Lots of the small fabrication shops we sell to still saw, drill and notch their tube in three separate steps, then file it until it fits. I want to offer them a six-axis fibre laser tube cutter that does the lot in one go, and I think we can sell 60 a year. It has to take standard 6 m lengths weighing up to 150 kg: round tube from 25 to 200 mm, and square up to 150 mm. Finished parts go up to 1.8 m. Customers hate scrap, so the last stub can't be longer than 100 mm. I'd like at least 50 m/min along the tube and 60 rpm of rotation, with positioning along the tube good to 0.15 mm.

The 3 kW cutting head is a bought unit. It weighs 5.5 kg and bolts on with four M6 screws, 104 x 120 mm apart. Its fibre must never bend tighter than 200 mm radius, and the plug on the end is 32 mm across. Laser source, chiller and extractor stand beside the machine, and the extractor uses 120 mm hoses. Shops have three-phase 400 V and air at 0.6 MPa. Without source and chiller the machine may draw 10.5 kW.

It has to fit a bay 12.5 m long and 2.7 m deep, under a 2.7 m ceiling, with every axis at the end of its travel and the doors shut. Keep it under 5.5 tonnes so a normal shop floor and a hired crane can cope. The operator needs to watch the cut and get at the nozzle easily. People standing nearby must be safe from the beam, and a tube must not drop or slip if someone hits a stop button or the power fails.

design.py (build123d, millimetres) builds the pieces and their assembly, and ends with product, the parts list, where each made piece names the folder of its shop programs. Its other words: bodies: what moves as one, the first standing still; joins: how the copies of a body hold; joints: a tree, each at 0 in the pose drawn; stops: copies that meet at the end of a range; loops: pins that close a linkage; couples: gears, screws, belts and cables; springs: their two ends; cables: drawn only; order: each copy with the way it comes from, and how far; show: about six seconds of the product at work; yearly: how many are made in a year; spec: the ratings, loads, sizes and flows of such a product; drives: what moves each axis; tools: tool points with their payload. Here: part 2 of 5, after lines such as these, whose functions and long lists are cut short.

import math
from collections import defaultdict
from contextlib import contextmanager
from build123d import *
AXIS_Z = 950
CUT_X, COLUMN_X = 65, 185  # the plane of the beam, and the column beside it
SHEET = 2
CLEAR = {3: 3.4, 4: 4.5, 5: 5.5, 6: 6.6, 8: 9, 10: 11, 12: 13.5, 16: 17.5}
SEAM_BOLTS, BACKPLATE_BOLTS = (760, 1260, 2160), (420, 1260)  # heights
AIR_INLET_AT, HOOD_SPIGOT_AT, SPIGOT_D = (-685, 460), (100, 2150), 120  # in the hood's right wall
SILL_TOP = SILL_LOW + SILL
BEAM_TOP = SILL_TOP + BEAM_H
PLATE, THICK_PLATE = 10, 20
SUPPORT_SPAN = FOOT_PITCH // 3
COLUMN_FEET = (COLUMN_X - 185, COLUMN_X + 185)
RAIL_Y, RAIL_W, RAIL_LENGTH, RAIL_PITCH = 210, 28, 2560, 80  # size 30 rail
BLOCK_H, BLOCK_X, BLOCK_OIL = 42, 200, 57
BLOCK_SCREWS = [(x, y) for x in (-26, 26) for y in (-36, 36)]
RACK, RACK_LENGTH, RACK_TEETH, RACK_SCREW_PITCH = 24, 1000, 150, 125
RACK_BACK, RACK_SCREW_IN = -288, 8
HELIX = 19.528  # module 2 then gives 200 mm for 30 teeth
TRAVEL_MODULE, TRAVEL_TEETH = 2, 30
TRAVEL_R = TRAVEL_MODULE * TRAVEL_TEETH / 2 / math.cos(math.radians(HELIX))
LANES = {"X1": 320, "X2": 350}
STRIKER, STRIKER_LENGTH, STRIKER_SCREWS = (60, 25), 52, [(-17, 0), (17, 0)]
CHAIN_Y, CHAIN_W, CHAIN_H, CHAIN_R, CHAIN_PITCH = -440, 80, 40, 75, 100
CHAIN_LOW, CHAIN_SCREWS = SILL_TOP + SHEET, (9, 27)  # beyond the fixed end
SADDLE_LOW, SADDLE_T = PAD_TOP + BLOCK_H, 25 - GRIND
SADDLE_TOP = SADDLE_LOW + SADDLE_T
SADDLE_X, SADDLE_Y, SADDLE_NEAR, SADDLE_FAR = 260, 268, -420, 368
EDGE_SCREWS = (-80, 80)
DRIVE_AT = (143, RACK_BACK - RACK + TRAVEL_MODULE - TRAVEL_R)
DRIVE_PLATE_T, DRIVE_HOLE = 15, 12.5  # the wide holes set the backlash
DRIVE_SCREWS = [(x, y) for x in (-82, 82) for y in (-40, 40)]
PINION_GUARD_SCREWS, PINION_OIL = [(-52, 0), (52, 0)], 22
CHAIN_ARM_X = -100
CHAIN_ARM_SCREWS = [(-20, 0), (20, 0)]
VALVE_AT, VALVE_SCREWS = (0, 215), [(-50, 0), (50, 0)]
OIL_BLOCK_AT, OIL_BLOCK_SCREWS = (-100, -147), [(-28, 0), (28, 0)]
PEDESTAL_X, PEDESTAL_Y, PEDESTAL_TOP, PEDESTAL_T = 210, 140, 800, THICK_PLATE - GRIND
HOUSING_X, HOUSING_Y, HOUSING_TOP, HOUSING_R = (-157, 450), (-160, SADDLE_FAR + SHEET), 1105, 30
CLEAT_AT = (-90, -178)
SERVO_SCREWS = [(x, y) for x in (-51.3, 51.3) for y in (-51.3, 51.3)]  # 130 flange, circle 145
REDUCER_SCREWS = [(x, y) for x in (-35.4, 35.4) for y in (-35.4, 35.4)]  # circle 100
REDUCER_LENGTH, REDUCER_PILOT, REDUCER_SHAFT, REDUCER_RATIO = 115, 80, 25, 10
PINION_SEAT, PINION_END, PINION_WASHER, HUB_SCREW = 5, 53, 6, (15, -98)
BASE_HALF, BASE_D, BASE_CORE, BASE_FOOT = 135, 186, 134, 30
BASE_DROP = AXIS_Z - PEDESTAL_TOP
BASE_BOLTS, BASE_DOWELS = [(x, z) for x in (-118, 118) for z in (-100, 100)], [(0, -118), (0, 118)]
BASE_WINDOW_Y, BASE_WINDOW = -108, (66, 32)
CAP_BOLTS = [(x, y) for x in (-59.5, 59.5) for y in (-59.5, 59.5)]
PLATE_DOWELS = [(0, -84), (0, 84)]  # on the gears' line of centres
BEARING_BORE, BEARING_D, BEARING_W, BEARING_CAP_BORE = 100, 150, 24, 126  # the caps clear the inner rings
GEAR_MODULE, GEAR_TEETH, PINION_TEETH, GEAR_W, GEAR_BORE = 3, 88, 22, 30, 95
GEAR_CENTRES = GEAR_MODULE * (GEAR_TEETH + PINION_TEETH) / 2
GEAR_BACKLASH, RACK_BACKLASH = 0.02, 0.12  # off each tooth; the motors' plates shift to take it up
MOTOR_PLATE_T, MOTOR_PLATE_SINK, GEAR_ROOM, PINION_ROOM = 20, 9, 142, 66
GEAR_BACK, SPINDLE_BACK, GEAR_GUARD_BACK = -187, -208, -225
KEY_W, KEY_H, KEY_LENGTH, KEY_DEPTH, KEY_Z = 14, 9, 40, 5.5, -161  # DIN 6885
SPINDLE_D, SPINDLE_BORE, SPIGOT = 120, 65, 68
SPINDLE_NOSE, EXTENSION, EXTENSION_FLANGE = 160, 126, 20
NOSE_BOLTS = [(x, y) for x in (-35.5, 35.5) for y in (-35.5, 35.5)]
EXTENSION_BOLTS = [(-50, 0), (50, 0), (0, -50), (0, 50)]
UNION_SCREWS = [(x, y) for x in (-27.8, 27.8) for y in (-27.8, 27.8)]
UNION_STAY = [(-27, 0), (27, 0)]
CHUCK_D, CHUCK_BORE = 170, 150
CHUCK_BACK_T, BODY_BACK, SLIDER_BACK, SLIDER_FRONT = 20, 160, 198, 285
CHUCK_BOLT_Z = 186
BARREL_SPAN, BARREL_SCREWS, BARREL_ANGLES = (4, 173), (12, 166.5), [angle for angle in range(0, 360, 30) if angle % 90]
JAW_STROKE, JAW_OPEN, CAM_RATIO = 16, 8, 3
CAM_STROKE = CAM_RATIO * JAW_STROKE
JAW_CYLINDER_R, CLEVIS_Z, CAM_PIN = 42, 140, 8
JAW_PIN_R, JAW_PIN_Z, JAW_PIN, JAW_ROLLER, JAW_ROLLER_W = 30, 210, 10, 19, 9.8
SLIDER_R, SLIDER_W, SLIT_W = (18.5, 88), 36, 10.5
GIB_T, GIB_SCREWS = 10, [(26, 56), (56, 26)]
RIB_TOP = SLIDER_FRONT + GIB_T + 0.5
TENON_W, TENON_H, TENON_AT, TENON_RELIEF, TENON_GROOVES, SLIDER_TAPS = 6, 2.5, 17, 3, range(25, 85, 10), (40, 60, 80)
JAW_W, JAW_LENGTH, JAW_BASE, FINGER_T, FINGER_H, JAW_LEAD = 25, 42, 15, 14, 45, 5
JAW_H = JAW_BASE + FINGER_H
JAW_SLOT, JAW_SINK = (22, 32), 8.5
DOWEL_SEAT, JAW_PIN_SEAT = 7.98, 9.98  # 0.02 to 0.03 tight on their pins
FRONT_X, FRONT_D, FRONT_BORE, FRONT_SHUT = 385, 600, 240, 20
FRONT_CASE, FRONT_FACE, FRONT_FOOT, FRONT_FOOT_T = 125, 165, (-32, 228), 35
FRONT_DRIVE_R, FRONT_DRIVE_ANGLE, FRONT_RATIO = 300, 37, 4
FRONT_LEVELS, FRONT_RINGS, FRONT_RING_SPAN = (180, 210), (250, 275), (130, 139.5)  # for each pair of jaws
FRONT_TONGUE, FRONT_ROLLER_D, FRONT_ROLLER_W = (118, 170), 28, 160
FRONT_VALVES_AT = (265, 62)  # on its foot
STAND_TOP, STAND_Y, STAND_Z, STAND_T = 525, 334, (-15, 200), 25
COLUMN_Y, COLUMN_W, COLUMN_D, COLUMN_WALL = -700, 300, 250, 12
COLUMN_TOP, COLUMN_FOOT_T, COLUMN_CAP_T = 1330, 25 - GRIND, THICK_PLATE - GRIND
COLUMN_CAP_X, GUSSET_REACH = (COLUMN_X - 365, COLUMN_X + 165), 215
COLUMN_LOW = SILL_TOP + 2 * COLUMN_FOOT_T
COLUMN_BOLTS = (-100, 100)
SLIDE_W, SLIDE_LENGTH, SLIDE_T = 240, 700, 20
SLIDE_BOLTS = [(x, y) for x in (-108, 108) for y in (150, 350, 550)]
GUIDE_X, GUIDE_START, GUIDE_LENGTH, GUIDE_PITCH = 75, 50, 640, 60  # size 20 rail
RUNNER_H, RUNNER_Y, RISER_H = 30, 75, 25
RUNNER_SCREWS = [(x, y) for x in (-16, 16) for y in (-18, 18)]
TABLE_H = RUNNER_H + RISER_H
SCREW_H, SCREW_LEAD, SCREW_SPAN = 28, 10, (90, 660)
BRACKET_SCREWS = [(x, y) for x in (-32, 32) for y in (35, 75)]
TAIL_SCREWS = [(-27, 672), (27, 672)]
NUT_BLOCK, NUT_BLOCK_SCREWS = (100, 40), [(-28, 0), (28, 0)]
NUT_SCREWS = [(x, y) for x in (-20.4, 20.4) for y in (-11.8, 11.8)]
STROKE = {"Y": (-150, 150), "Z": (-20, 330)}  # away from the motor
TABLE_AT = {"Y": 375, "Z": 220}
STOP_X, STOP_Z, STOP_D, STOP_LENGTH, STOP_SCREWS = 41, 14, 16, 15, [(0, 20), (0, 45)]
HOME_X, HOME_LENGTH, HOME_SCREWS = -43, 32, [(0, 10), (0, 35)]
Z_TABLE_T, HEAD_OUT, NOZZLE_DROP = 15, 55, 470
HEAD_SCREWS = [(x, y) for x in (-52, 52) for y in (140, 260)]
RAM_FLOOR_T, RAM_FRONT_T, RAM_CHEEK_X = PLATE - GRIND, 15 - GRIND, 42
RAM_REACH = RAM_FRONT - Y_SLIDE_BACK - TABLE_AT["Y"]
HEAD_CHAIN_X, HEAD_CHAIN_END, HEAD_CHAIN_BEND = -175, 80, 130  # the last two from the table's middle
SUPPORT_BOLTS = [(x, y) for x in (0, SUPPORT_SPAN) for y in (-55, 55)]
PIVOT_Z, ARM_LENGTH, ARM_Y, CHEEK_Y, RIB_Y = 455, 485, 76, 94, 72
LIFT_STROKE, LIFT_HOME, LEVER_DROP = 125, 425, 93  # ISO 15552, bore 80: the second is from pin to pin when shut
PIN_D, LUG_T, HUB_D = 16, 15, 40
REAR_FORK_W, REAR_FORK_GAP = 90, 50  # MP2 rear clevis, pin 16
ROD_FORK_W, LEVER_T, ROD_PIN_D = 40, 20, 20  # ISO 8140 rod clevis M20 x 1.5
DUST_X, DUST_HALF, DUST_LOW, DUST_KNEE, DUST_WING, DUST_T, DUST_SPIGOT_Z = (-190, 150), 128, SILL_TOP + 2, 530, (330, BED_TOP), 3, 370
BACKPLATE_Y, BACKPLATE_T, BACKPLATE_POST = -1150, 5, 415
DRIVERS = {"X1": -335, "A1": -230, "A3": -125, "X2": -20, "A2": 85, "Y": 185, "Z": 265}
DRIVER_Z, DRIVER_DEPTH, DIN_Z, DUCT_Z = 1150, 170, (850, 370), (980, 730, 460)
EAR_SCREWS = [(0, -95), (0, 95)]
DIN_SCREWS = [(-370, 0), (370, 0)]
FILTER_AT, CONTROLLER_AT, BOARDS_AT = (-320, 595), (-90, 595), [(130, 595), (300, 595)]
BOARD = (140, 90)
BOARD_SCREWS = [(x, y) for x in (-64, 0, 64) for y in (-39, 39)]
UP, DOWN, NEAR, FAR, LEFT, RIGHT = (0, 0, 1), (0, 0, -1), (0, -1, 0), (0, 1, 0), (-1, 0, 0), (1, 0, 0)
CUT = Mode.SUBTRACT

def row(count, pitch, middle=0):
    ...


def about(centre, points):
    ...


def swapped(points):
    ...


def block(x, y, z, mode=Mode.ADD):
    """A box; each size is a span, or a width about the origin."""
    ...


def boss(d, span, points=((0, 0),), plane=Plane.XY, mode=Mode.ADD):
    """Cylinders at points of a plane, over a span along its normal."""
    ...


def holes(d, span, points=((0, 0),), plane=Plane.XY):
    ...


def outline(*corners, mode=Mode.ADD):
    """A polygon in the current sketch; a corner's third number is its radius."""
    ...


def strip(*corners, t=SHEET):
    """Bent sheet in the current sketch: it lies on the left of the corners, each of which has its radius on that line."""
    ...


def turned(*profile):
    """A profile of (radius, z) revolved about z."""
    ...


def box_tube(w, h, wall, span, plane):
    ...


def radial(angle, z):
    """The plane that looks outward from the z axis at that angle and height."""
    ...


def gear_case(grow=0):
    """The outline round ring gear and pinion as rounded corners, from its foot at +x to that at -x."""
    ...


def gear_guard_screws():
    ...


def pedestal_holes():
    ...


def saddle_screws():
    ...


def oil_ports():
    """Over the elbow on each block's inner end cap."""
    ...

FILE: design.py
def make_saddle():
    x, y = DRIVE_AT
    with BuildPart() as saddle:
        with BuildSketch():
            outline((-SADDLE_X, -SADDLE_Y, 10), (x - 100, -SADDLE_Y, 10), (x - 100, SADDLE_NEAR), (x + 100, SADDLE_NEAR), (x + 100, -SADDLE_Y), (SADDLE_X, -SADDLE_Y, 10),
                    (SADDLE_X, SADDLE_Y, 10), (110, SADDLE_Y, 10), (110, SADDLE_FAR, 10), (-110, SADDLE_FAR, 10), (-110, SADDLE_Y, 10), (-SADDLE_X, SADDLE_Y, 10))
            with Locations((x, y - 50)):
                SlotCenterToCenter(100, 122, rotation=90, mode=CUT)
            RectangleRounded(320, 180, 30, mode=CUT)
        extrude(amount=SADDLE_T)
        holes(CLEAR[10], (0, SADDLE_T), saddle_screws())
        holes(CLEAR[10], (0, SADDLE_T), oil_ports())
        holes(6, (SADDLE_T - 14, SADDLE_T), about(OIL_BLOCK_AT, OIL_BLOCK_SCREWS))
        holes(DRIVE_HOLE, (0, SADDLE_T), about(DRIVE_AT, DRIVE_SCREWS))
        holes(CLEAR[12], (0, SADDLE_T), [p for lane in LANES.values() for p in about((0, lane), STRIKER_SCREWS)])
        holes(6, (SADDLE_T - 14, SADDLE_T), about((CHAIN_ARM_X, 20 - SADDLE_Y), CHAIN_ARM_SCREWS) + about(VALVE_AT, VALVE_SCREWS) + about(CLEAT_AT, CHAIN_ARM_SCREWS))
        holes(5, (-SADDLE_NEAR - 12, -SADDLE_NEAR), [(x + e, SADDLE_T / 2) for e in EDGE_SCREWS], Plane.XZ)
        holes(5, (-SADDLE_FAR, 12 - SADDLE_FAR), [(e, SADDLE_T / 2) for e in EDGE_SCREWS], Plane.XZ)
    return saddle.part


def make_pedestal_wall(width, window):
    height = PEDESTAL_TOP - PEDESTAL_T - SADDLE_TOP
    with BuildPart() as wall:
        block(width, PLATE, (0, height))
        if window:
            holes(window, (-PLATE, PLATE), [(x, height / 3) for x in row(3, 120)], Plane.XZ)
    return wall.part


def make_pedestal_side():
    return make_pedestal_wall(2 * (PEDESTAL_X - 2 * PLATE), 80)


def make_pedestal_end():
    return make_pedestal_wall(2 * (PEDESTAL_Y - PLATE), 0)


def make_pedestal_top():
    with BuildPart() as top:
        with BuildSketch():
            RectangleRounded(2 * PEDESTAL_X, 2 * PEDESTAL_Y, 8)
            RectangleRounded(220, 160, 30, mode=CUT)
        extrude(amount=PEDESTAL_T)
        holes(12, (0, PEDESTAL_T), pedestal_holes())
        holes(DOWEL_SEAT, (0, PEDESTAL_T), BASE_DOWELS)
    return top.part


def make_striker():
    with BuildPart() as striker:
        block(*STRIKER, (-STRIKER_LENGTH, 0))
        holes(12, (-24, 0), STRIKER_SCREWS)
    return striker.part


def make_housing_cleat():
    with BuildPart() as cleat:
        with BuildSketch(Plane.YZ):
            edge = HOUSING_Y[0] - CLEAT_AT[1]
            strip((-12, 0), (edge, 0, 6), (edge, 30), t=3)
        extrude(amount=35, both=True)
        holes(CLEAR[6], (0, 3), CHAIN_ARM_SCREWS)
    return cleat.part


def make_chain_arm():
    """Reaches from the saddle down to the chain's moving end."""
    drop, knee, t = CHAIN_LOW + CHAIN_H + 2 * CHAIN_R + 12 - SADDLE_TOP, CHAIN_Y + CHAIN_W / 2 + 10, 4
    with BuildPart() as arm:
        with BuildSketch(Plane.YZ):
            outline((35 - SADDLE_Y, 0), (35 - SADDLE_Y, t), (knee, t, 2 * t), (knee, drop + t, t), (CHAIN_Y - 20, drop + t), (CHAIN_Y - 20, drop), (knee + t, drop, 2 * t), (knee + t, 0, t))
        extrude(amount=35, both=True)
        holes(CLEAR[6], (drop, t), about((0, 20 - SADDLE_Y), CHAIN_ARM_SCREWS) + about((0, CHAIN_Y), CHAIN_ARM_SCREWS))
    return arm.part


def reducer_seat(at, t):
    """Pilot bore and countersunk screws for a reducer that stands on z = 0."""
    holes(REDUCER_PILOT, (-t, 0), [at])
    with Locations(*[Pos(x, y, -t) * Rot(180, 0, 0) for x, y in about(at, REDUCER_SCREWS)]):
        CounterSinkHole(CLEAR[8] / 2, 9, t, 90)


def make_drive_plate():
    with BuildPart() as plate:
        with BuildSketch():
            RectangleRounded(196, 130, 8)
        extrude(amount=-DRIVE_PLATE_T)
        reducer_seat((0, 0), DRIVE_PLATE_T)
        holes(10, (-DRIVE_PLATE_T, 0), DRIVE_SCREWS)
        holes(6, (-DRIVE_PLATE_T, 0), PINION_GUARD_SCREWS)
    return plate.part


def make_pinion_guard():
    """A cup whose open side passes 3 from the rack's teeth."""
    with BuildPart() as guard:
        boss(84, (0, 57))
        with BuildSketch():
            SlotOverall(124, 24)
        extrude(amount=8)
        holes(76, (0, 53))
        holes(CLEAR[6], (0, 8), PINION_GUARD_SCREWS)
        holes(4.2, (-50, 0), [(0, PINION_OIL)], Plane.YZ)  # oil for pinion and rack
        block(100, (-50, TRAVEL_MODULE + 3 - TRAVEL_R), (0, 57), CUT)
    return guard.part


def make_motor_plate():
    with BuildPart() as plate:
        with BuildSketch():
            outline(*gear_case())
            with Locations(*PLATE_DOWELS):  # it slides on the dowels to set the backlash
                SlotOverall(10, 8.04, rotation=90, mode=CUT)
        extrude(amount=-MOTOR_PLATE_T)
        holes(BEARING_CAP_BORE, (-MOTOR_PLATE_T, 0))
        holes(CLEAR[8], (-MOTOR_PLATE_T, 0), CAP_BOLTS)
        holes(15, (-MOTOR_PLATE_T, MOTOR_PLATE_SINK - MOTOR_PLATE_T), CAP_BOLTS)
        reducer_seat((0, GEAR_CENTRES), MOTOR_PLATE_T)
        for side in (-1, 1):
            holes(5, (side * GEAR_ROOM, side * (GEAR_ROOM - 12)), gear_guard_screws(), Plane.YZ)
    return plate.part


def make_chuck_drive_plate():
    with BuildPart() as plate:
        with BuildSketch():
            RectangleRounded(200, 150, 8)
        extrude(amount=-DRIVE_PLATE_T)
        reducer_seat((0, 0), DRIVE_PLATE_T)
        holes(DRIVE_HOLE, (-DRIVE_PLATE_T, 0), DRIVE_SCREWS)
    return plate.part


def gear_face(module, teeth, backlash, helix=0):
    """Involute teeth of 20 degrees, with a tooth on +x."""
    slant = math.cos(math.radians(helix))
    pitch = module * teeth / 2 / slant
    pressure = math.atan(math.tan(math.radians(20)) / slant)
    base, tip, root = pitch * math.cos(pressure), pitch + module, pitch - 1.25 * module
    start = max(base, root)

    def point(radius, tooth, side):
        roll = math.acos(base / max(radius, start))
        half = math.pi / 2 / teeth - backlash / 2 / pitch + math.tan(pressure) - pressure - math.tan(roll) + roll
        return Vector(radius, 0).rotate(Axis.Z, 360 * tooth / teeth + side * math.degrees(half))

    flank = [start + (tip - start) * (k / 4) ** 1.5 for k in range(5)]
    edges = []
    for k in range(teeth):
        edges += [Edge.make_spline([point(r, k, side) for r in flank]) for side in (-1, 1)]
        edges += [Edge.make_line(point(root, k, side), point(start, k, side)) for side in (-1, 1) if root < start]
        edges += [Edge.make_three_point_arc(*[point(tip, k, side) for side in (-1, 0, 1)]), Edge.make_line(point(root, k, 1), point(root, k + 1, -1))]
    face = Face(Wire(edges))
    return face if face.normal_at().Z > 0 else -face


def keyed_bore(d, width, depth, span):
    holes(d, span)
    block((0, d / 2 + depth), width, span, CUT)  # DIN 6885


def pinion_blank(radius, teeth_from):
    """From the reducer's face along its shaft."""
    bore = REDUCER_SHAFT / 2
    return [(bore, PINION_SEAT), (22, PINION_SEAT), (22, teeth_from), (radius, teeth_from), (radius, PINION_END), (bore, PINION_END)]


TRAVEL_PINION_FROM, CHUCK_PINION_FROM = 17, 21


def make_chuck_pinion():
    teeth = Pos(0, 0, CHUCK_PINION_FROM) * gear_face(GEAR_MODULE, PINION_TEETH, GEAR_BACKLASH)
    with BuildPart() as pinion:
        extrude(teeth, PINION_END - CHUCK_PINION_FROM, dir=UP)
        boss(44, (PINION_SEAT, CHUCK_PINION_FROM))
        keyed_bore(REDUCER_SHAFT, 8, 3.3, (PINION_SEAT, PINION_END))
    return pinion.part


def make_ring_gear():
    teeth = Pos(0, 0, GEAR_BACK) * gear_face(GEAR_MODULE, GEAR_TEETH, GEAR_BACKLASH)
    with BuildPart() as gear:
        extrude(teeth, GEAR_W, dir=UP)
        boss(SPINDLE_D - 4, (GEAR_BACK + GEAR_W, -BASE_HALF))
        keyed_bore(GEAR_BORE, KEY_W, 3.8, (GEAR_BACK, -BASE_HALF))
        holes(12, (GEAR_BACK, GEAR_BACK + GEAR_W), CAP_BOLTS)  # the key reaches the motor plate's screws through these
    return gear.part


def base_section(stock=0):
    """The casting's section, which parts on x = 0; stock lies under the foot."""
    foot, top = PEDESTAL_Y - 2, BASE_FOOT - BASE_DROP
    keel = [(0, -BASE_DROP - stock - 2.6)] if stock else []
    with BuildSketch() as section:
        Circle(BASE_D / 2)
        outline((-foot, -BASE_DROP - stock), *keel, (foot, -BASE_DROP - stock), (foot, top + 1, 4), (55, top + 3, 12), (55, 0), (-55, 0), (-55, top + 3, 12), (-foot, top + 1, 4))
        fillet([v for v in section.vertices() if abs(abs(v.X) - 55) < 0.1 and v.Y > -90], 12)
    return section.sketch


def make_chuck_base():
    section = base_section()
    with BuildPart() as base:
        extrude(section, BASE_HALF, both=True)
        holes(BASE_CORE, (-BASE_HALF, BASE_HALF))
        with BuildSketch(), Locations((0, BASE_WINDOW_Y)):
            SlotOverall(*BASE_WINDOW)
        extrude(amount=BASE_HALF, both=True, mode=CUT)
        for end in (-1, 1):
            holes(BEARING_D, (end * BASE_HALF, end * (BASE_HALF - BEARING_W)))
            holes(8, (end * BASE_HALF, end * (BASE_HALF - 18)), CAP_BOLTS)
        chamfer([e for e in base.edges().filter_by(GeomType.CIRCLE) if abs(e.radius - BEARING_D / 2) < 0.1 and abs(e.center().Z) > BASE_HALF - 1], 0.8)
        holes(CLEAR[12], (BASE_DROP - BASE_FOOT, BASE_DROP), BASE_BOLTS, Plane.XZ)
        holes(DOWEL_SEAT, (-BASE_HALF, 25 - BASE_HALF), PLATE_DOWELS + swapped(PLATE_DOWELS))  # for the motor on top or beside
        dowels = [(y, x) for x, y in BASE_DOWELS]
        holes(8, (BASE_DROP - BASE_FOOT - 5, BASE_DROP), dowels, Plane.XZ)
        holes(24, (BASE_DROP - BASE_FOOT - 5, BASE_DROP - BASE_FOOT), BASE_BOLTS, Plane.XZ)
    return base.part


def spigot_seat(face):
    return (SPIGOT / 2 + 0.6, face), (SPIGOT / 2, face - 0.6), (SPIGOT / 2, face - 6)


SEAT_FROM = BASE_HALF - BEARING_W - 2
REAR_SEAT, FRONT_SEAT = BEARING_BORE - 0.01, BEARING_BORE + 0.01  # ground g5 and k5


def spindle_profile():
    nose, rear, front, bore, spigot = SPINDLE_NOSE, REAR_SEAT / 2, FRONT_SEAT / 2, SPINDLE_BORE / 2, SPIGOT / 2
    relief = BEARING_BORE / 2 - 0.5
    return [(spigot, SPINDLE_BACK), (43.5, SPINDLE_BACK), (45, SPINDLE_BACK + 1.5), (45, GEAR_BACK + 4), (GEAR_BORE / 2 - 0.51, GEAR_BACK + 4), (GEAR_BORE / 2 - 0.01, GEAR_BACK + 4.5),
            (GEAR_BORE / 2 - 0.01, 1 - BASE_HALF), (rear - 0.5, 1 - BASE_HALF), (rear, 2 - BASE_HALF), (rear, -SEAT_FROM), (relief, 2 - SEAT_FROM), (relief, SEAT_FROM - 2), (front, SEAT_FROM),
            (front, BASE_HALF), (SPINDLE_D / 2 - 2, BASE_HALF), (SPINDLE_D / 2, BASE_HALF + 2),
            (SPINDLE_D / 2, nose - 1), (SPINDLE_D / 2 - 1, nose), *spigot_seat(nose), (bore, nose - 6), (bore, SPINDLE_BACK + 6), (spigot, SPINDLE_BACK + 6)]


def make_spindle():
    with BuildPart() as spindle:
        turned(*spindle_profile())  # M90 x 2 for the lock nut
        with BuildSketch(radial(0, KEY_Z).offset(GEAR_BORE / 2 - KEY_DEPTH)):
            SlotOverall(KEY_LENGTH, KEY_W)
        extrude(amount=KEY_H, mode=CUT)
        holes(8, (SPINDLE_NOSE - 18, SPINDLE_NOSE), NOSE_BOLTS + EXTENSION_BOLTS)
        holes(5, (SPINDLE_BACK, SPINDLE_BACK + 12), UNION_SCREWS)
    return spindle.part


def make_bearing_spacer():
    """Between the inner rings; its ground length sets their preload."""
    with BuildPart() as spacer:
        boss(110, (BEARING_W - BASE_HALF, BASE_HALF - BEARING_W))
        holes(BEARING_BORE + 1, (-BASE_HALF, BASE_HALF))
    return spacer.part


EXTENSION_PROFILE = [(25, -5), (SPIGOT / 2 - 0.5, -5), (SPIGOT / 2 - 0.02, -4.5), (SPIGOT / 2 - 0.02, 0), (SPINDLE_D / 2, 0), (SPINDLE_D / 2, EXTENSION_FLANGE), (42, EXTENSION_FLANGE),
                     (42, EXTENSION - 25), (SPINDLE_D / 2, EXTENSION - 25), (SPINDLE_D / 2, EXTENSION), *spigot_seat(EXTENSION), (25, EXTENSION - 6)]


def make_spindle_extension():
    """Lets the infeed chuck reach through the front chuck, which shortens the tube's last stub."""
    with BuildPart() as extension:
        turned(*EXTENSION_PROFILE)
        holes(CLEAR[8], (0, EXTENSION), EXTENSION_BOLTS)  # and the driver's way through the front flange
        holes(8, (EXTENSION - 18, EXTENSION), NOSE_BOLTS)
    return extension.part


# Chuck: two cylinders push each cam plate, whose slots of 1 in 3 move one pair of jaws on rollers; a jaw presses with about 2000 N at 0.6 MPa

CHUCK_FIT = CHUCK_BORE / 2 - 0.03
CHUCK_BACK_PROFILE = [(12, -5), (SPIGOT / 2 - 0.5, -5), (SPIGOT / 2 - 0.02, -4.5), (SPIGOT / 2 - 0.02, 0), (CHUCK_D / 2 - 1, 0), (CHUCK_D / 2, 1), (CHUCK_D / 2, BARREL_SPAN[0]),
                      (CHUCK_FIT, BARREL_SPAN[0]), (CHUCK_FIT, CHUCK_BACK_T - 1), (CHUCK_FIT - 1, CHUCK_BACK_T), (12, CHUCK_BACK_T)]
BARREL_PROFILE = [(CHUCK_BORE / 2, BARREL_SPAN[0] + 1), (CHUCK_BORE / 2 + 1, BARREL_SPAN[0]), (CHUCK_D / 2, BARREL_SPAN[0]),
                  (CHUCK_D / 2, BARREL_SPAN[1]), (CHUCK_BORE / 2 + 1, BARREL_SPAN[1]), (CHUCK_BORE / 2, BARREL_SPAN[1] - 1)]
BODY_FRONT = SLIDER_FRONT + 0.1
BODY_PROFILE = [(0, BODY_BACK), (CHUCK_FIT - 1, BODY_BACK), (CHUCK_FIT, BODY_BACK + 1), (CHUCK_FIT, BARREL_SPAN[1], 0.8), (CHUCK_D / 2, BARREL_SPAN[1]),
                (CHUCK_D / 2, BODY_FRONT - 1), (CHUCK_D / 2 - 1, BODY_FRONT), (0, BODY_FRONT)]
CAM_HALF, CAM_WAY, CAM_SLIT, CAM_BRIDGE = 65, 21, 12, 22
CAM_HEEL, CAM_BACK, CAM_FRONT = CLEVIS_Z - 24, CLEVIS_Z - 10, JAW_PIN_Z + 16
SLIT_END = CAM_FRONT + CAM_STROKE + 5.5


def make_chuck_back():
    with BuildPart() as back:
        turned(*CHUCK_BACK_PROFILE)
        holes(CLEAR[8], (0, CHUCK_BACK_T), NOSE_BOLTS)
        with PolarLocations(JAW_CYLINDER_R, 4):
            holes(12, (0, CHUCK_BACK_T))
        for angle in BARREL_ANGLES:
            holes(6, (CHUCK_FIT - 12, CHUCK_D), plane=radial(angle, BARREL_SCREWS[0]))
    return back.part


def make_chuck_barrel():
    with BuildPart() as barrel:
        turned(*BARREL_PROFILE)
        for angle in BARREL_ANGLES:
            for z in BARREL_SCREWS:
                holes(CLEAR[6], (0, CHUCK_D), plane=radial(angle, z))
    return barrel.part


def gib_screws():
    return [(sx * x, sy * y) for x, y in GIB_SCREWS for sx in (-1, 1) for sy in (-1, 1)]


def make_chuck_body():
    with BuildPart() as body:
        turned(*BODY_PROFILE)
        with PolarLocations(0, 2, angular_range=180):
            block(CHUCK_D + 2, SLIDER_W + 0.1, (SLIDER_BACK, BODY_FRONT), CUT)
        with BuildSketch(Plane.XY.offset(BODY_BACK)), PolarLocations(0, 2, angular_range=180):
            RectangleRounded(2 * CAM_HALF + 0.1, CAM_WAY, 5.5)
        extrude(amount=SLIDER_BACK - BODY_BACK, mode=CUT)
        holes(8, (BODY_FRONT - 18, BODY_FRONT), gib_screws())
        holes(CLEAR[8], (BODY_BACK, CHUCK_BOLT_Z), NOSE_BOLTS)  # the whole chuck bolts on from the front
        holes(14, (CHUCK_BOLT_Z, BODY_FRONT), NOSE_BOLTS)
        for angle in BARREL_ANGLES:
            holes(6, (CHUCK_FIT - 12, CHUCK_D), plane=radial(angle, BARREL_SCREWS[1]))
        for angle in range(0, 360, 90):
            holes(JAW_PIN + 1, (0, CHUCK_D), [(0, JAW_PIN_R + JAW_OPEN)], radial(angle, JAW_PIN_Z))  # the way in for a jaw's pin
    return body.part


def cam_slots():
    """The middle lines of a cam plate's slots, as (radius, z), with the jaws open."""
    over = 0.2
    return [((side * (JAW_PIN_R - over), JAW_PIN_Z - CAM_STROKE - CAM_RATIO * over), (side * (JAW_PIN_R + JAW_STROKE + over), JAW_PIN_Z + CAM_RATIO * over)) for side in (-1, 1)]


def make_cam_plate(slit):
    """Its edges run in the body, so both jaws move alike and centre the tube."""
    with BuildPart() as plate:
        with BuildSketch(Plane.XZ):
            side = [(54, CAM_BACK, 2), (54, CAM_HEEL, 2), (CAM_HALF, CAM_HEEL, 2), (CAM_HALF, CAM_FRONT, 4)]
            outline(*side, *[(-x, *rest) for x, *rest in side[::-1]])
            with Locations((0, sum(slit) / 2)):  # the other plate crosses here
                RectangleRounded(CAM_SLIT, slit[1] - slit[0], 2, mode=CUT)
            for a, b in cam_slots():
                SlotCenterPoint((Vector(a) + Vector(b)) / 2, b, JAW_ROLLER + 0.08, mode=CUT)
        extrude(amount=PLATE / 2, both=True)
        holes(CAM_PIN + 0.2, (-PLATE, PLATE), [(-JAW_CYLINDER_R, CLEVIS_Z), (JAW_CYLINDER_R, CLEVIS_Z)], Plane.XZ)
    return plate.part


def make_front_cam_plate():
    return make_cam_plate((CAM_HEEL, CAM_BACK + CAM_BRIDGE + CAM_STROKE + 2))


def make_rear_cam_plate():
    return make_cam_plate((CAM_BACK + CAM_BRIDGE, CAM_FRONT + 10))


def make_jaw_slider():
    with BuildPart() as slider:
        block(SLIDER_R, SLIDER_W, (SLIDER_BACK, SLIDER_FRONT))
        block(SLIDER_R, JAW_W, (SLIDER_FRONT, RIB_TOP))
        with BuildSketch(Plane.YZ), Locations((0, SLIDER_BACK)):
            RectangleRounded(SLIT_W, 2 * (SLIT_END - SLIDER_BACK), 5)
        extrude(amount=SLIDER_R[1], mode=CUT)
        with Locations(*[(r, 0) for r in TENON_GROOVES]):
            block(TENON_W, JAW_W, (RIB_TOP - TENON_H - 0.5, RIB_TOP), CUT)
        holes(JAW_PIN_SEAT, (-SLIDER_W, SLIDER_W), [(JAW_PIN_R, JAW_PIN_Z)], Plane.XZ)
        holes(8, (SLIT_END - 5, RIB_TOP), [(r, 0) for r in SLIDER_TAPS])
        holes(CLEAR[8], (RIB_TOP - TENON_H - 0.5, RIB_TOP), [(r, 0) for r in SLIDER_TAPS])
    return slider.part


JAW_BEVEL = 5  # lets the four fingers close side by side
TENON = (TENON_AT - TENON_W / 2 + 0.02, TENON_AT + TENON_W / 2 - 0.02)


def jaw_blank():
    """One long finger, toothed on both faces. Set in the slider's grooves either way round, it grips 16 to 188 from outside and bores of 124 to 216 from inside."""
    teeth = [corner for z in range(JAW_BASE + 4, JAW_H - JAW_LEAD - 3, 5) for corner in ((0, z), (1, z + 1.5, 0.6), (0, z + 3))]
    face = [*teeth, (0, JAW_H - JAW_LEAD), (JAW_LEAD, JAW_H)]
    tenon = [(TENON[0] - TENON_RELIEF, 0), (TENON[0] - TENON_RELIEF, 1, 0.6), (TENON[0], 1, 0.6), (TENON[0], -TENON_H),
             (TENON[1], -TENON_H), (TENON[1], 1, 0.6), (TENON[1] + TENON_RELIEF, 1, 0.6), (TENON[1] + TENON_RELIEF, 0)]
    with BuildPart() as blank:
        with BuildSketch(Plane.XZ):
            outline((0, 0), *tenon, (JAW_LENGTH, 0), (JAW_LENGTH, JAW_BASE, 1), (FINGER_T, JAW_BASE, 1), *[(FINGER_T - depth, *rest) for depth, *rest in face], *face[::-1])
        extrude(amount=JAW_W / 2, both=True)
    return blank.part


def make_jaw():
    blank, middle, travel = jaw_blank(), sum(JAW_SLOT) / 2, JAW_SLOT[1] - JAW_SLOT[0]
    with BuildPart() as jaw:
        add(blank)
        with BuildSketch():
            outline((0, JAW_W / 2 - JAW_BEVEL), (JAW_BEVEL, JAW_W / 2), (0, JAW_W / 2))
            mirror(about=Plane.XZ)
        extrude(amount=JAW_H, mode=CUT)
        for width, low in ((CLEAR[8], -TENON_H), (14, JAW_BASE - JAW_SINK)):
            with BuildSketch(Plane.XY.offset(low)), Locations((middle, 0)):
                SlotCenterToCenter(travel, width)
            extrude(amount=JAW_BASE - low, mode=CUT)
    return jaw.part


def make_gib_plate():
    """Keeps the sliders in their grooves, and ties the body's four quarters together."""
    with BuildPart() as plate:
        with BuildSketch():
            Circle(CHUCK_D / 2 - 1)
            with PolarLocations(SLIDER_R[0] - 1, 4):
                RectangleRounded(CHUCK_D, JAW_W + 0.8, 1, align=(Align.MIN, Align.CENTER), mode=CUT)
        extrude(amount=GIB_T)
        holes(CLEAR[8], (0, GIB_T), gib_screws())
        holes(14, (0, GIB_T), NOSE_BOLTS)
    return plate.part


# Column and head slides


def make_column_foot():
    with BuildPart() as foot:
        with BuildSketch():
            RectangleRounded(COLUMN_FEET[1] - COLUMN_FEET[0] + 70, COLUMN_D + 50, 10)
            Circle(60, mode=CUT)
        extrude(amount=COLUMN_FOOT_T)
        holes(CLEAR[16], (0, COLUMN_FOOT_T), [(x - COLUMN_X, y) for x in COLUMN_FEET for y in COLUMN_BOLTS])
    return foot.part


def make_column():
    with BuildPart() as column:
        box_tube(COLUMN_W, COLUMN_D, COLUMN_WALL, (COLUMN_LOW, COLUMN_TOP), Plane.XY)
    return column.part


def head_chain_screws():
    return [(HEAD_CHAIN_X, TABLE_AT["Y"] + HEAD_CHAIN_END + y) for y in CHAIN_SCREWS]


def make_column_cap():
    with BuildPart() as cap:
        block(tuple(x - CUT_X for x in COLUMN_CAP_X), (0, SLIDE_LENGTH), (0, COLUMN_CAP_T))
        holes(8, (0, COLUMN_CAP_T), SLIDE_BOLTS)
        holes(6, (0, COLUMN_CAP_T), head_chain_screws())
    return cap.part


def make_column_gusset():
    with BuildPart() as gusset:
        with BuildSketch(Plane.YZ):
            outline((0, 0), (GUSSET_REACH, 0), (GUSSET_REACH, -20), (15, -260), (0, -260))
        extrude(amount=PLATE, both=True)
    return gusset.part


def stop_places(axis):
    reach = NUT_BLOCK[1] / 2 + STOP_LENGTH
    return [Pos(STOP_X, TABLE_AT[axis] + end + side * reach) * Rot(0, 0, 90 - 90 * side) for side, end in zip((-1, 1), STROKE[axis])]


def home_at(axis):
    """A runner's flank passes 2 from the switch at the motor's end of the stroke."""
    return HOME_X, TABLE_AT[axis] + STROKE[axis][0] - RUNNER_Y


def make_stop_block():
    with BuildPart() as stop:
        block(20, (0, 55), (0, 25))
        holes(CLEAR[6], (0, 25), STOP_SCREWS)
        holes(6, (-13, 0), [(0, STOP_Z)], Plane.XZ)
    return stop.part

def guide_screws():
    return row(GUIDE_LENGTH // GUIDE_PITCH + 1, GUIDE_PITCH)


def make_slide_base():
    with BuildPart() as base:
        with BuildSketch(), Locations((0, SLIDE_LENGTH / 2)):
            RectangleRounded(SLIDE_W, SLIDE_LENGTH, 6)
        extrude(amount=-SLIDE_T)
        through = (-SLIDE_T, 0)
        holes(CLEAR[8], through, SLIDE_BOLTS)
        holes(5, through, [(x, GUIDE_START + GUIDE_LENGTH / 2 + y) for x in (-GUIDE_X, GUIDE_X) for y in guide_screws()])
        holes(5, through, sorted({p for axis in STROKE for p in about(home_at(axis), HOME_SCREWS)}))
        holes(6, through, BRACKET_SCREWS + TAIL_SCREWS)
        holes(6, through, sorted({(STOP_X, round((stop * Pos(*p)).position.Y)) for axis in STROKE for stop in stop_places(axis) for p in STOP_SCREWS}))
    return base.part


def riser_holes():
    return [p for y in (-RUNNER_Y, RUNNER_Y) for p in about((0, y), RUNNER_SCREWS)]


def table_screws():
    return [p for x in (-GUIDE_X, GUIDE_X) for p in about((x, 0), riser_holes())]


def make_table_riser():
    with BuildPart() as riser:
        block(45, 2 * RUNNER_Y + 60, (0, RISER_H))
        holes(CLEAR[5], (0, RISER_H), riser_holes())
    return riser.part


def make_nut_block():
    """About the ball screw's axis, with z toward the motor and y toward the table."""
    top, half = TABLE_H - SCREW_H, NUT_BLOCK[1] / 2
    with BuildPart() as housing:
        block(NUT_BLOCK[0], (-24, top), NUT_BLOCK[1])
        holes(36, (-half, half))
        holes(5, (half - 12, half), NUT_SCREWS)
        holes(8, (-top, 18 - top), NUT_BLOCK_SCREWS, Plane.XZ)
    return housing.part


def table_holes(t):
    holes(CLEAR[5], (0, t), table_screws())
    holes(CLEAR[8], (0, t), NUT_BLOCK_SCREWS)


def make_ram_floor():
    with BuildPart() as floor:
        with BuildSketch():
            outline((-110, -125, 6), (110, -125, 6), (110, 125), (70, RAM_REACH), (-70, RAM_REACH), (-110, 125))
        extrude(amount=RAM_FLOOR_T)
        table_holes(RAM_FLOOR_T)
        holes(6, (0, RAM_FLOOR_T), [(-80, y) for y in (-20, 20)])
    return floor.part


def make_ram_cheek():
    with BuildPart() as cheek:
        with BuildSketch(Plane.YZ):
            outline((-115, 0), (RAM_REACH, 0), (RAM_REACH, 390), (RAM_REACH - 60, 390, 20), (-115, 130, 20))
        extrude(amount=4, both=True)
        for y, z, d in ((-30, 80, 90), (100, 105, 120), (250, 135, 140), (420, 100, 120), (420, 260, 120)):
            holes(d, (-4, 4), [(y, z)], Plane.YZ)
    return cheek.part


def make_ram_front():
    with BuildPart() as front:
        with BuildSketch(), Locations((0, SLIDE_LENGTH / 2)):
            RectangleRounded(SLIDE_W + 10, 460, 8)
            SlotOverall(300, 44, rotation=90, mode=CUT)
        extrude(amount=-RAM_FRONT_T)
        holes(8, (-RAM_FRONT_T, 0), SLIDE_BOLTS)
    return front.part


def make_ram_chain_arm():
    rise, knee, t = CHAIN_H + 2 * CHAIN_R + 12 - SLIDE_T - TABLE_H - RAM_FLOOR_T, HEAD_CHAIN_X + CHAIN_W / 2 + 15, 4
    with BuildPart() as arm:
        with BuildSketch(Plane.XZ):
            outline((-65, 0), (-65, t), (knee + t, t, t), (knee + t, rise + t, 2 * t), (HEAD_CHAIN_X - 20, rise + t), (HEAD_CHAIN_X - 20, rise), (knee, rise, t), (knee, 0, 2 * t))
        extrude(amount=35, both=True)
        holes(CLEAR[6], (0, rise + t), [(x, y) for x in (-80, HEAD_CHAIN_X) for y in (-20, 20)])
    return arm.part


def make_head_table():
    with BuildPart() as table:
        with BuildSketch():
            outline((-105, -115, 8), (105, -115, 8), (105, 115, 8), (70, 290, 8), (-70, 290, 8), (-105, 115, 8))
        extrude(amount=Z_TABLE_T)
        table_holes(Z_TABLE_T)
        holes(6, (0, Z_TABLE_T), HEAD_SCREWS)
    return table.part


# Tube supports and dust box


def make_support_base():
    with BuildPart() as base:
        with BuildSketch():
            outline((-60, -115, 8), (100, -115, 8), (200, -80), (SUPPORT_SPAN + 40, -80, 8), (SUPPORT_SPAN + 40, 80, 8), (200, 80), (100, 115, 8), (-60, 115, 8))
            with Locations((230, 0)):
                SlotOverall(300, 70, mode=CUT)
        extrude(amount=PLATE)
        holes(CLEAR[8], (0, PLATE), SUPPORT_BOLTS)
    return base.part


def make_support_rib():
    with BuildPart() as rib:
        block((-50, SUPPORT_SPAN + 30), PLATE, (0, 50))
    return rib.part


def make_lug(height, foot, radius, t):
    """A plate that stands on z = 0, with a pin hole at that height."""
    with BuildPart() as lug:
        with BuildSketch(Plane.XZ):
            outline((-foot, 0), (foot, 0), (radius, height - 35), (radius, height + radius, radius - 2), (-radius, height + radius, radius - 2), (-radius, height - 35))
        extrude(amount=t / 2, both=True)
        holes(PIN_D, (-t, t), [(0, height)], Plane.XZ)
    return lug.part


def make_pivot_lug():
    return make_lug(PIVOT_Z - SILL_TOP - PLATE, 50, 25, PLATE)


def make_anchor_lug():
    return make_lug(PIVOT_Z - LEVER_DROP - SILL_TOP - PLATE, 30, 18, LUG_T)


def make_support_arm():
    with BuildPart() as arm:
        with BuildSketch(Plane.XZ):
            outline((-32, -32, 28), (ARM_LENGTH + 22, -22, 20), (ARM_LENGTH + 22, 22, 20), (-32, 32, 28))
            Circle(HUB_D / 2 + 0.1, mode=CUT)
        extrude(amount=PLATE / 2, both=True)
        holes(PIN_D, (-PLATE, PLATE), [(ARM_LENGTH, 0)], Plane.XZ)
    return arm.part


def make_support_lever():
    length = math.hypot(LIFT_STROKE / 2, LEVER_DROP)
    with BuildPart() as lever:
        with BuildSketch(Plane.XZ):
            side = [(-32, 32, 28), (30, 32, 30), (length - 50, 18, 30), (length + 18, 18, 17)]
            outline(*side, *[(x, -z, radius) for x, z, radius in side[::-1]])
            Circle(HUB_D / 2 + 0.1, mode=CUT)
        extrude(amount=LEVER_T / 2, both=True)
        holes(ROD_PIN_D, (-LEVER_T, LEVER_T), [(length, 0)], Plane.XZ)
    return lever.part


HUB_HALF = CHEEK_Y - PLATE / 2 - 2.3
HUB_PROFILE = [(11, -HUB_HALF), (HUB_D / 2, -HUB_HALF), (HUB_D / 2, HUB_HALF), (11, HUB_HALF)]
ROLLER_HALF = ARM_Y - PLATE / 2 - 1
ROLLER_PROFILE = [(8.1, -ROLLER_HALF), (60, -ROLLER_HALF), (60, 12 - ROLLER_HALF), (38, -4), (38, 4), (60, ROLLER_HALF - 12), (60, ROLLER_HALF), (8.1, ROLLER_HALF)]
ROD_PIN_HALF, ROD_WASHER = ROD_FORK_W / 2 + 0.3, 3  # the clevis pin steps down at each end for a washer
PINS = {"Pivot pin": CHEEK_Y + PLATE / 2 + 0.3, "Roller pin": ARM_Y + PLATE / 2 + 0.3,
        "Anchor pin": REAR_FORK_W / 2 + 0.3, "Clevis pin": ROD_PIN_HALF + ROD_WASHER}  # half the length between the clips
CLIP_GROOVE, CLIP_D, CLIP_T, CLIP_PLAY = 12, 23, 1.3, 0.2  # DIN 6799


def make_support_hub():
    with BuildPart() as hub:
        turned(*HUB_PROFILE)
    return hub.part


def make_support_roller():
    with BuildPart() as roller:
        turned(*ROLLER_PROFILE)
    return roller.part


def pin_profile(name):
    radius, body, end = PIN_D / 2 - 0.04, ROD_PIN_D / 2 - 0.04, PINS[name] + 5
    step = [(body, ROD_PIN_HALF - 0.5), (body - 0.5, ROD_PIN_HALF), (radius, ROD_PIN_HALF)] if name == "Clevis pin" else []
    half = [*step, (radius, end - 0.8), (radius - 0.8, end), (0, end)]
    return [(r, -z) for r, z in half[::-1]] + half


def make_pin(name):
    with BuildPart() as pin:
        turned(*pin_profile(name))
        with BuildSketch(Plane.XZ), Locations(*[(PIN_D / 2, z) for z in row(2, 2 * PINS[name] + CLIP_T + CLIP_PLAY)]):
            Rectangle(PIN_D - CLIP_GROOVE, CLIP_T + CLIP_PLAY)
        revolve(axis=Axis.Z, mode=CUT)
    return pin.part


def make_pivot_pin():
    return make_pin("Pivot pin")


def make_roller_pin():
    return make_pin("Roller pin")


def make_anchor_pin():
    return make_pin("Anchor pin")


def make_clevis_pin():
    return make_pin("Clevis pin")


def make_dust_chute():
    """Half of the trough under the cut; its wing roofs rail and rack, and has the hand hole."""
    knee, tip = Vector(0, DUST_HALF, DUST_KNEE), Vector(0, *DUST_WING)
    slope = (tip - knee).normalized()
    with BuildPart() as chute:
        with BuildSketch(Plane.YZ.offset(DUST_X[0])):
            strip((0, DUST_LOW), (DUST_HALF, DUST_LOW, 2 * DUST_T), (DUST_HALF, DUST_KNEE, DUST_T), DUST_WING, t=DUST_T)
        extrude(amount=DUST_X[1] - DUST_X[0])
        with BuildSketch(Plane(tip - slope * 35 + Vector(DUST_X[0] + 85, 0, 0), x_dir=RIGHT, z_dir=Vector(RIGHT).cross(slope))):
            SlotOverall(110, 32)
        extrude(amount=DUST_T, mode=CUT)
    return chute.part


def make_dust_wall(outlet):
    """Its shoulders hang on the bed's beams."""
    y, top = DUST_WING
    side = [(DUST_HALF, DUST_LOW), (DUST_HALF, BEAM_TOP), (176, BEAM_TOP), (176, DUST_KNEE + 25), (y + 5, top - 10), (y + 5, top + 5, 3)]
    with BuildPart() as wall:
        with BuildSketch(Plane.YZ):
            outline(*side, *[(-y, *rest) for y, *rest in side[::-1]])
        extrude(amount=DUST_T)
        if outlet:
            holes(SPIGOT_D - 2 * SHEET, (0, DUST_T), [(0, DUST_SPIGOT_Z)], Plane.YZ)
    return wall.part


def make_dust_box_side():
    return make_dust_wall(False)


def make_dust_box_end():
    return make_dust_wall(True)


def make_fume_spigot():
    with BuildPart() as spigot:  # takes a 120 mm extraction hose
        boss(SPIGOT_D, (0, 70))
        holes(SPIGOT_D - 2 * SHEET, (0, 70))
    return spigot.part


def make_hood_spigot():
    return make_fume_spigot()


# Switchgear plate and board


def make_backplate():
    with BuildPart() as plate:
        block(2 * BACKPLATE_POST + 30, (0, BACKPLATE_T), (300, 1300))
        through = (-BACKPLATE_T, 0)
        holes(CLEAR[8], through, [(x, z) for x in (-BACKPLATE_POST, BACKPLATE_POST) for z in BACKPLATE_BOLTS], Plane.XZ)
        holes(5, through, backplate_screws(), Plane.XZ)
        holes(3, through, [p for at in BOARDS_AT for p in about(at, BOARD_SCREWS)], Plane.XZ)
    return plate.part


def eared_places():
    return [(x, DRIVER_Z) for x in DRIVERS.values()] + [FILTER_AT, CONTROLLER_AT]


def backplate_screws():
    return [p for at in eared_places() for p in about(at, EAR_SCREWS)] + [p for z in DIN_Z + DUCT_Z for p in about((0, z), DIN_SCREWS)]


def make_io_board():
    with BuildPart() as board:
        with BuildSketch():
            Rectangle(*BOARD)
        extrude(amount=1.6)
        holes(3.2, (0, 1.6), BOARD_SCREWS)
    return board.part


# Bought parts, drawn to their catalogue sizes

HEADS = {"ISO4762": {3: (5.5, 3, 2.5), 4: (7, 4, 3), 5: (8.5, 5, 4), 6: (10, 6, 5), 8: (13, 8, 6), 10: (16, 10, 8), 12: (18, 12, 10), 16: (24, 16, 14)},
         "ISO7380": {4: (7.6, 2.2, 2.5), 5: (9.5, 2.75, 3), 6: (10.5, 3.3, 4), 10: (17.5, 5.5, 6)}, "ISO10642": {8: (17.9, 0, 5)}}  # across, high, key
NUTS = {6: (10, 5.2), 24: (36, 21.5)}


def make_screw(name):
    standard, size = name.split()
    d, length = map(int, size[1:].split("x"))
    across, high, key = HEADS[standard][d]
    head = {"ISO4762": [(d / 2, 0), (across / 2, 0), (across / 2, high)], "ISO7380": [(d / 2, 0), (across / 2, 0), (across / 2, high / 4), (key * 0.7, high)],
            "ISO10642": [(d / 2, (d - across) / 2), (across / 2, 0)]}[standard]
    with BuildPart() as screw:
        turned((0, -length), (d / 2, -length), *head, (0, high))
        with BuildSketch(Plane.XY.offset(high)):
            RegularPolygon(key / 2, 6, major_radius=False)
        extrude(amount=-d * 0.4, mode=CUT)
    return screw.part


def hexagon(flats, span):
    with BuildSketch(Plane.XY.offset(span[0])) as plan:
        RegularPolygon(flats / 2, 6, major_radius=False)
    extrude(plan.sketch, span[1] - span[0])


def make_nut(d):
    with BuildPart() as nut:
        hexagon(NUTS[d][0], (0, NUTS[d][1]))
        holes(d, (0, NUTS[d][1]))
    return nut.part


def make_ring(bore, d, width):
    with BuildPart() as ring:
        boss(d, (0, width))
        if bore:
            holes(bore, (0, width))
    return ring.part


def make_bearing_ring(bore, d):
    with BuildPart() as ring:
        turned(*[(r / 2, z, 1.5) for r, z in ((bore, 0), (d, 0), (d, BEARING_W), (bore, BEARING_W))])
    return ring.part


def rail_section(w, h, play=0):
    half, top = w / 2 + play, h + play
    side = [(half, -play), (half, 0.3 * h), (half - 3, 0.42 * h), (half - 3, 0.6 * h), (half, 0.72 * h), (half, top - 2), (half - 2, top)]
    with BuildSketch(Plane.YZ) as section:
        outline(*side, *[(-y, z) for y, z in side[::-1]])
    return section.sketch


def make_rail(w, h, length, places, screw, seat):
    with BuildPart() as rail:
        extrude(rail_section(w, h), length / 2, both=True)
        holes(screw + 1, (0, seat), [(x, 0) for x in places])
        holes(1.5 * screw + 2, (seat, h), [(x, 0) for x in places])
    return rail.part


def make_bed_rail():
    return make_rail(RAIL_W, 26, RAIL_LENGTH, row(RAIL_LENGTH // RAIL_PITCH, RAIL_PITCH), 8, 14)


def make_slide_rail():
    return make_rail(20, 17.5, GUIDE_LENGTH, guide_screws(), 5, 9)


def make_bed_block():
    with BuildPart() as runner:
        block(70, 90, (26, BLOCK_H))
        block(97, 60, (6, BLOCK_H - 2))
        extrude(rail_section(RAIL_W, 26, 0.04), 50, both=True, mode=CUT)
        block((48, BLOCK_OIL + 5), 10, (29, BLOCK_H - 3))  # push-in elbow in the end cap's oil port
        holes(10, (26, BLOCK_H), BLOCK_SCREWS)
    return runner.part


def make_slide_block():
    with BuildPart() as runner:
        block(50, 44, (4.6, RUNNER_H))
        block(77, 42, (4.6, RUNNER_H - 1))
        extrude(rail_section(20, 17.5, 0.04), 40, both=True, mode=CUT)
        holes(5, (RUNNER_H - 7, RUNNER_H), [(y, x) for x, y in RUNNER_SCREWS])
    return runner.part


def make_rack():
    """Helical, module 2; its pitch line lies on y = 0 and its teeth point to -y."""
    pitch, slope = RACK_LENGTH / RACK_TEETH, math.tan(math.radians(20)) / math.cos(math.radians(HELIX))
    half, tip, root, back = pitch / 4 - RACK_BACKLASH / 2, -TRAVEL_MODULE, 1.25 * TRAVEL_MODULE, RACK - TRAVEL_MODULE
    teeth = [(x + side * (half + y * slope), y) for x in row(RACK_TEETH, pitch) for side, y in ((-1, root), (-1, tip), (1, tip), (1, root))]
    with BuildPart() as rack:
        with BuildSketch():
            outline((-RACK_LENGTH / 2, back), (-RACK_LENGTH / 2, root), *teeth, (RACK_LENGTH / 2, root), (RACK_LENGTH / 2, back))
        extrude(amount=RACK / math.cos(math.radians(HELIX)), dir=Vector(UP).rotate(Axis.Y, -HELIX))
        places = [(x, back - RACK_SCREW_IN) for x in row(RACK_LENGTH // RACK_SCREW_PITCH, RACK_SCREW_PITCH)]
        holes(7, (0, RACK), places)
        holes(11, (RACK - 7, RACK), places)
    return rack.part


def make_travel_pinion():
    width = PINION_END - TRAVEL_PINION_FROM
    twist = math.degrees(width * math.tan(math.radians(HELIX)) / TRAVEL_R)
    teeth = Pos(0, 0, TRAVEL_PINION_FROM) * gear_face(TRAVEL_MODULE, TRAVEL_TEETH, RACK_BACKLASH, HELIX)
    with BuildPart() as pinion:
        add(Solid.extrude_linear_with_rotation(teeth, (0, 0, TRAVEL_PINION_FROM), (0, 0, width), twist))
        boss(44, (PINION_SEAT, TRAVEL_PINION_FROM + 1))
        keyed_bore(REDUCER_SHAFT, 8, 3.3, (0, PINION_END + 1))
    return pinion.part


def square(size, corner, span):
    with BuildSketch(Plane.XY.offset(span[0])) as plan:
        Rectangle(size, size)
        chamfer(plan.vertices(), corner)
    extrude(plan.sketch, span[1] - span[0])


def make_stator(size, pilot, length, screws, screw, shaft):
    """A servo's case and winding: its flange lies on z = 0 and its shaft points down."""
    with BuildPart() as stator:
        square(size, size / 16, (0, 12))
        square(size, size * 0.33, (12, length))
        boss(pilot - 0.04, (-3, 0))
        boss(24, (size / 2, size / 2 + 18), [(0, length - 25)], Plane.YZ)  # power socket
        holes(size / 2 + 1, (16, length))
        holes(shaft + 0.06, (-3, 16))
        holes(CLEAR[screw], (0, 12), screws)
    return stator.part


def make_rotor(size, length, shaft, reach):
    with BuildPart() as rotor:
        boss(shaft, (-reach, length + 10))
        boss(size / 2, (16.1, length - 0.1))
    return rotor.part


def make_encoder(size, shaft, length):
    with BuildPart() as encoder:
        boss(size * 0.8, (0, length))
        chamfer(encoder.edges().sort_by(Axis.Z)[-1], 3)
        boss(16, (0, size * 0.4 + 14), [(0, 14)], Plane.YZ)
        holes(shaft + 0.06, (0, 11))
    return encoder.part


def make_brake():
    with BuildPart() as brake:
        square(80, 26, (0, 40))
        boss(14, (40, 54), [(0, 20)], Plane.YZ)
        holes(19.06, (0, 11))
    return brake.part


def make_reducer_case():
    """Its output face lies on z = 0 and its shaft points up."""
    with BuildPart() as case:
        boss(115, (-58, 0))
        square(130, 8, (-REDUCER_LENGTH, -58))
        boss(REDUCER_PILOT - 0.03, (0, 4))
        holes(35.06, (-20, 4))
        holes(80, (-56, -20))
        holes(44.06, (-REDUCER_LENGTH, -56))
        holes(110, (-REDUCER_LENGTH, 4 - REDUCER_LENGTH))
        holes(8, (-18, 0), REDUCER_SCREWS)
        holes(12, (-65, 0), [HUB_SCREW], Plane.XZ)
        holes(8, (-REDUCER_LENGTH, 18 - REDUCER_LENGTH), SERVO_SCREWS)
    return case.part


def make_reducer_output():
    with BuildPart() as shaft:
        boss(76, (-55.9, -20.1))
        boss(35, (-21, PINION_SEAT))
        boss(REDUCER_SHAFT - 0.01, (PINION_SEAT, PINION_END - 1))
        block((0, REDUCER_SHAFT / 2 + 3), 7.98, (9, PINION_END - 5))
        holes(10, (PINION_END - 23, PINION_END))
        holes(16.2, (-56, -35.9))
    return shaft.part


def make_reducer_input():
    """The sun shaft with its clamp hub."""
    with BuildPart() as hub:
        turned((11, 8 - REDUCER_LENGTH), (22, 8 - REDUCER_LENGTH), (22, -56), (8, -56), (8, -36), (0, -36), (0, -59), (11, -59))
        block((0, 22), 1.5, (8 - REDUCER_LENGTH, HUB_SCREW[1] + 12), CUT)
        for d, span in ((5, (0, 22)), (CLEAR[5], (-22, 0)), (9, (-22, -4))):
            holes(d, span, [HUB_SCREW], Plane.XZ)
    return hub.part


def make_lock_nut():
    with BuildPart() as nut:  # its three grub screws lock it
        boss(120, (0, 20))
        holes(90, (0, 20))
        with PolarLocations(60, 4):
            block(8, 10, (0, 20), CUT)
        for angle in range(45, 360, 120):
            holes(5, (55, 60), plane=radial(angle, 10))
    return nut.part


def make_key():
    with BuildPart() as key:
        with BuildSketch():
            SlotOverall(KEY_LENGTH - 0.1, KEY_W - 0.02)
        extrude(amount=KEY_H)
    return key.part


def make_union_rotor():
    with BuildPart() as rotor:
        turned((15.03, -5), (44, -5), (44, 0), (SPIGOT / 2 - 0.02, 0), (SPIGOT / 2 - 0.02, 5), (31, 5), (31, 90), (0, 90), (0, 81), (15.03, 81))
        holes(CLEAR[5], (-5, 0), UNION_SCREWS)
    return rotor.part


def make_union_stator():
    back = GEAR_GUARD_BACK - SPINDLE_BACK
    with BuildPart() as stator:
        turned((0, back - 30), (20, back - 30), (20, back), (33, back), (33, -5.1), (15, -5.1), (15, 80), (0, 80))
        holes(5, (back, -5.1), UNION_STAY)
    return stator.part


def air_barrel(length, bore, rod, piston):
    """The inside of a cylinder whose piston sweeps that span over its whole stroke."""
    holes(bore, piston)
    holes(rod + 0.06, (piston[1], length))


def make_jaw_cylinder():
    with BuildPart() as barrel:
        boss(56, (0, 46 + CAM_STROKE))
        boss(12, (-16, 0))
        air_barrel(46 + CAM_STROKE, 50, 16, (12, 28 + CAM_STROKE))
    return barrel.part


def make_jaw_piston():
    eye = CLEVIS_Z - CHUCK_BACK_T
    with BuildPart() as rod:
        boss(49.9, (12, 28))
        boss(16, (28, eye - 20))
        block(16, 20, (eye - 24, eye + 9))
        block(16, PLATE + 0.4, (eye - 12, eye + 9), CUT)
        holes(CAM_PIN, (-10, 10), [(0, eye)], Plane.XZ)
    return rod.part


FRONT_DRIVE = Rot(0, 0, FRONT_DRIVE_ANGLE) * Pos(FRONT_DRIVE_R, 0, 0) * Rot(0, 0, 90)
FRONT_GEAR_R = FRONT_DRIVE_R * FRONT_RATIO / (FRONT_RATIO + 1)
FRONT_LOW = STAND_TOP - AXIS_Z
FRONT_SOLE = Plane((0, FRONT_LOW + FRONT_FOOT_T, 0), x_dir=LEFT, z_dir=FAR)  # the foot's top


def front_bolts():
    return [(x, z) for x in (-STAND_Y, STAND_Y) for z in STAND_Z]


def front_valve_screws():
    return about(FRONT_VALVES_AT, swapped(VALVE_SCREWS))


def make_front_housing():
    with BuildPart() as housing:
        boss(FRONT_D, (0, FRONT_CASE))
        block(400, (FRONT_LOW, 0), (0, FRONT_CASE))
        block(2 * STAND_Y + 36, (FRONT_LOW, FRONT_LOW + FRONT_FOOT_T), FRONT_FOOT)
        with Locations(FRONT_DRIVE):
            block(200, 150, (0, 60))
            holes(126, (0, 53))
            holes(10, (0, 24), DRIVE_SCREWS)
        holes(FRONT_BORE + 24, (0, 7))
        holes(2 * FRONT_GEAR_R + 4, (7, 39))
        holes(320.06, (39, FRONT_CASE))
        holes(CLEAR[12], (-FRONT_FOOT_T, 0), front_bolts(), FRONT_SOLE)
        holes(6, (-14, 0), front_valve_screws(), FRONT_SOLE)
    return housing.part


def make_front_rotor():
    bore, gear, neck = FRONT_BORE / 2, FRONT_GEAR_R - 1, FRONT_CASE + 0.1
    slot, (low, top) = (FRONT_SHUT / 2 + FRONT_TONGUE[0], bore + FRONT_TONGUE[1]), FRONT_RING_SPAN
    with BuildPart() as rotor:
        turned((bore, 0), (bore + 10, 0), (bore + 10, 8), (gear, 8), (gear, 38.9), (160, 38.9), (160, neck), (FRONT_D / 2, neck), (FRONT_D / 2, FRONT_FACE), (bore, FRONT_FACE))
        with PolarLocations(0, 4):
            block(slot, 20.1, (150, FRONT_FACE), CUT)
            block(slot, 36.1, (top, 150.05), CUT)
        with BuildSketch(Plane.XZ), Locations(*[(radius, (low + top) / 2) for radius in FRONT_RINGS]):
            Rectangle(20.1, top - low + 0.1)
        revolve(axis=Axis.Z, mode=CUT)
    return rotor.part


def make_front_pinion():
    with BuildPart() as pinion:
        turned(*pinion_blank(FRONT_DRIVE_R - FRONT_GEAR_R, CHUCK_PINION_FROM))
        keyed_bore(REDUCER_SHAFT, 8, 3.3, (0, PINION_END))
    return pinion.part


def make_front_ring(pair):
    """Ties the racks of two opposite jaws together."""
    with BuildPart() as ring:
        boss(2 * FRONT_RINGS[pair] + 20, FRONT_RING_SPAN)
        holes(2 * FRONT_RINGS[pair] - 20, FRONT_RING_SPAN)
    return ring.part


def make_front_jaw(pair):
    """From the line where its roller meets the tube."""
    level, radius = FRONT_LEVELS[pair], FRONT_ROLLER_D / 2
    span = (level - radius, level + radius)
    with BuildPart() as jaw:
        block((2, 52), FRONT_ROLLER_W + 24, span)
        block((0, FRONT_ROLLER_D + 2), FRONT_ROLLER_W + 0.2, span, CUT)
        block((52, FRONT_TONGUE[1]), 44, span)
        block(FRONT_TONGUE, 44, (FRONT_FACE + 0.05, level))
        block(FRONT_TONGUE, 20, (150, level))
        block(FRONT_TONGUE, 36, (140, 150))
        holes(12.06, (-FRONT_ROLLER_W, FRONT_ROLLER_W), [(radius, level)], Plane.XZ)
    return jaw.part


def make_front_roller():
    with BuildPart() as roller:
        boss(FRONT_ROLLER_D, (-FRONT_ROLLER_W / 2, FRONT_ROLLER_W / 2))
        boss(12, (-FRONT_ROLLER_W / 2 - 12, FRONT_ROLLER_W / 2 + 12))
    return roller.part


def fork(height, width, span, gap, depth, pin):
    """A clevis whose pin lies on the y axis."""
    block(height, width, span)
    block(height, gap, (max(span[0], -depth), min(span[1], depth)), CUT)
    holes(pin, (-width, width), plane=Plane.XZ)
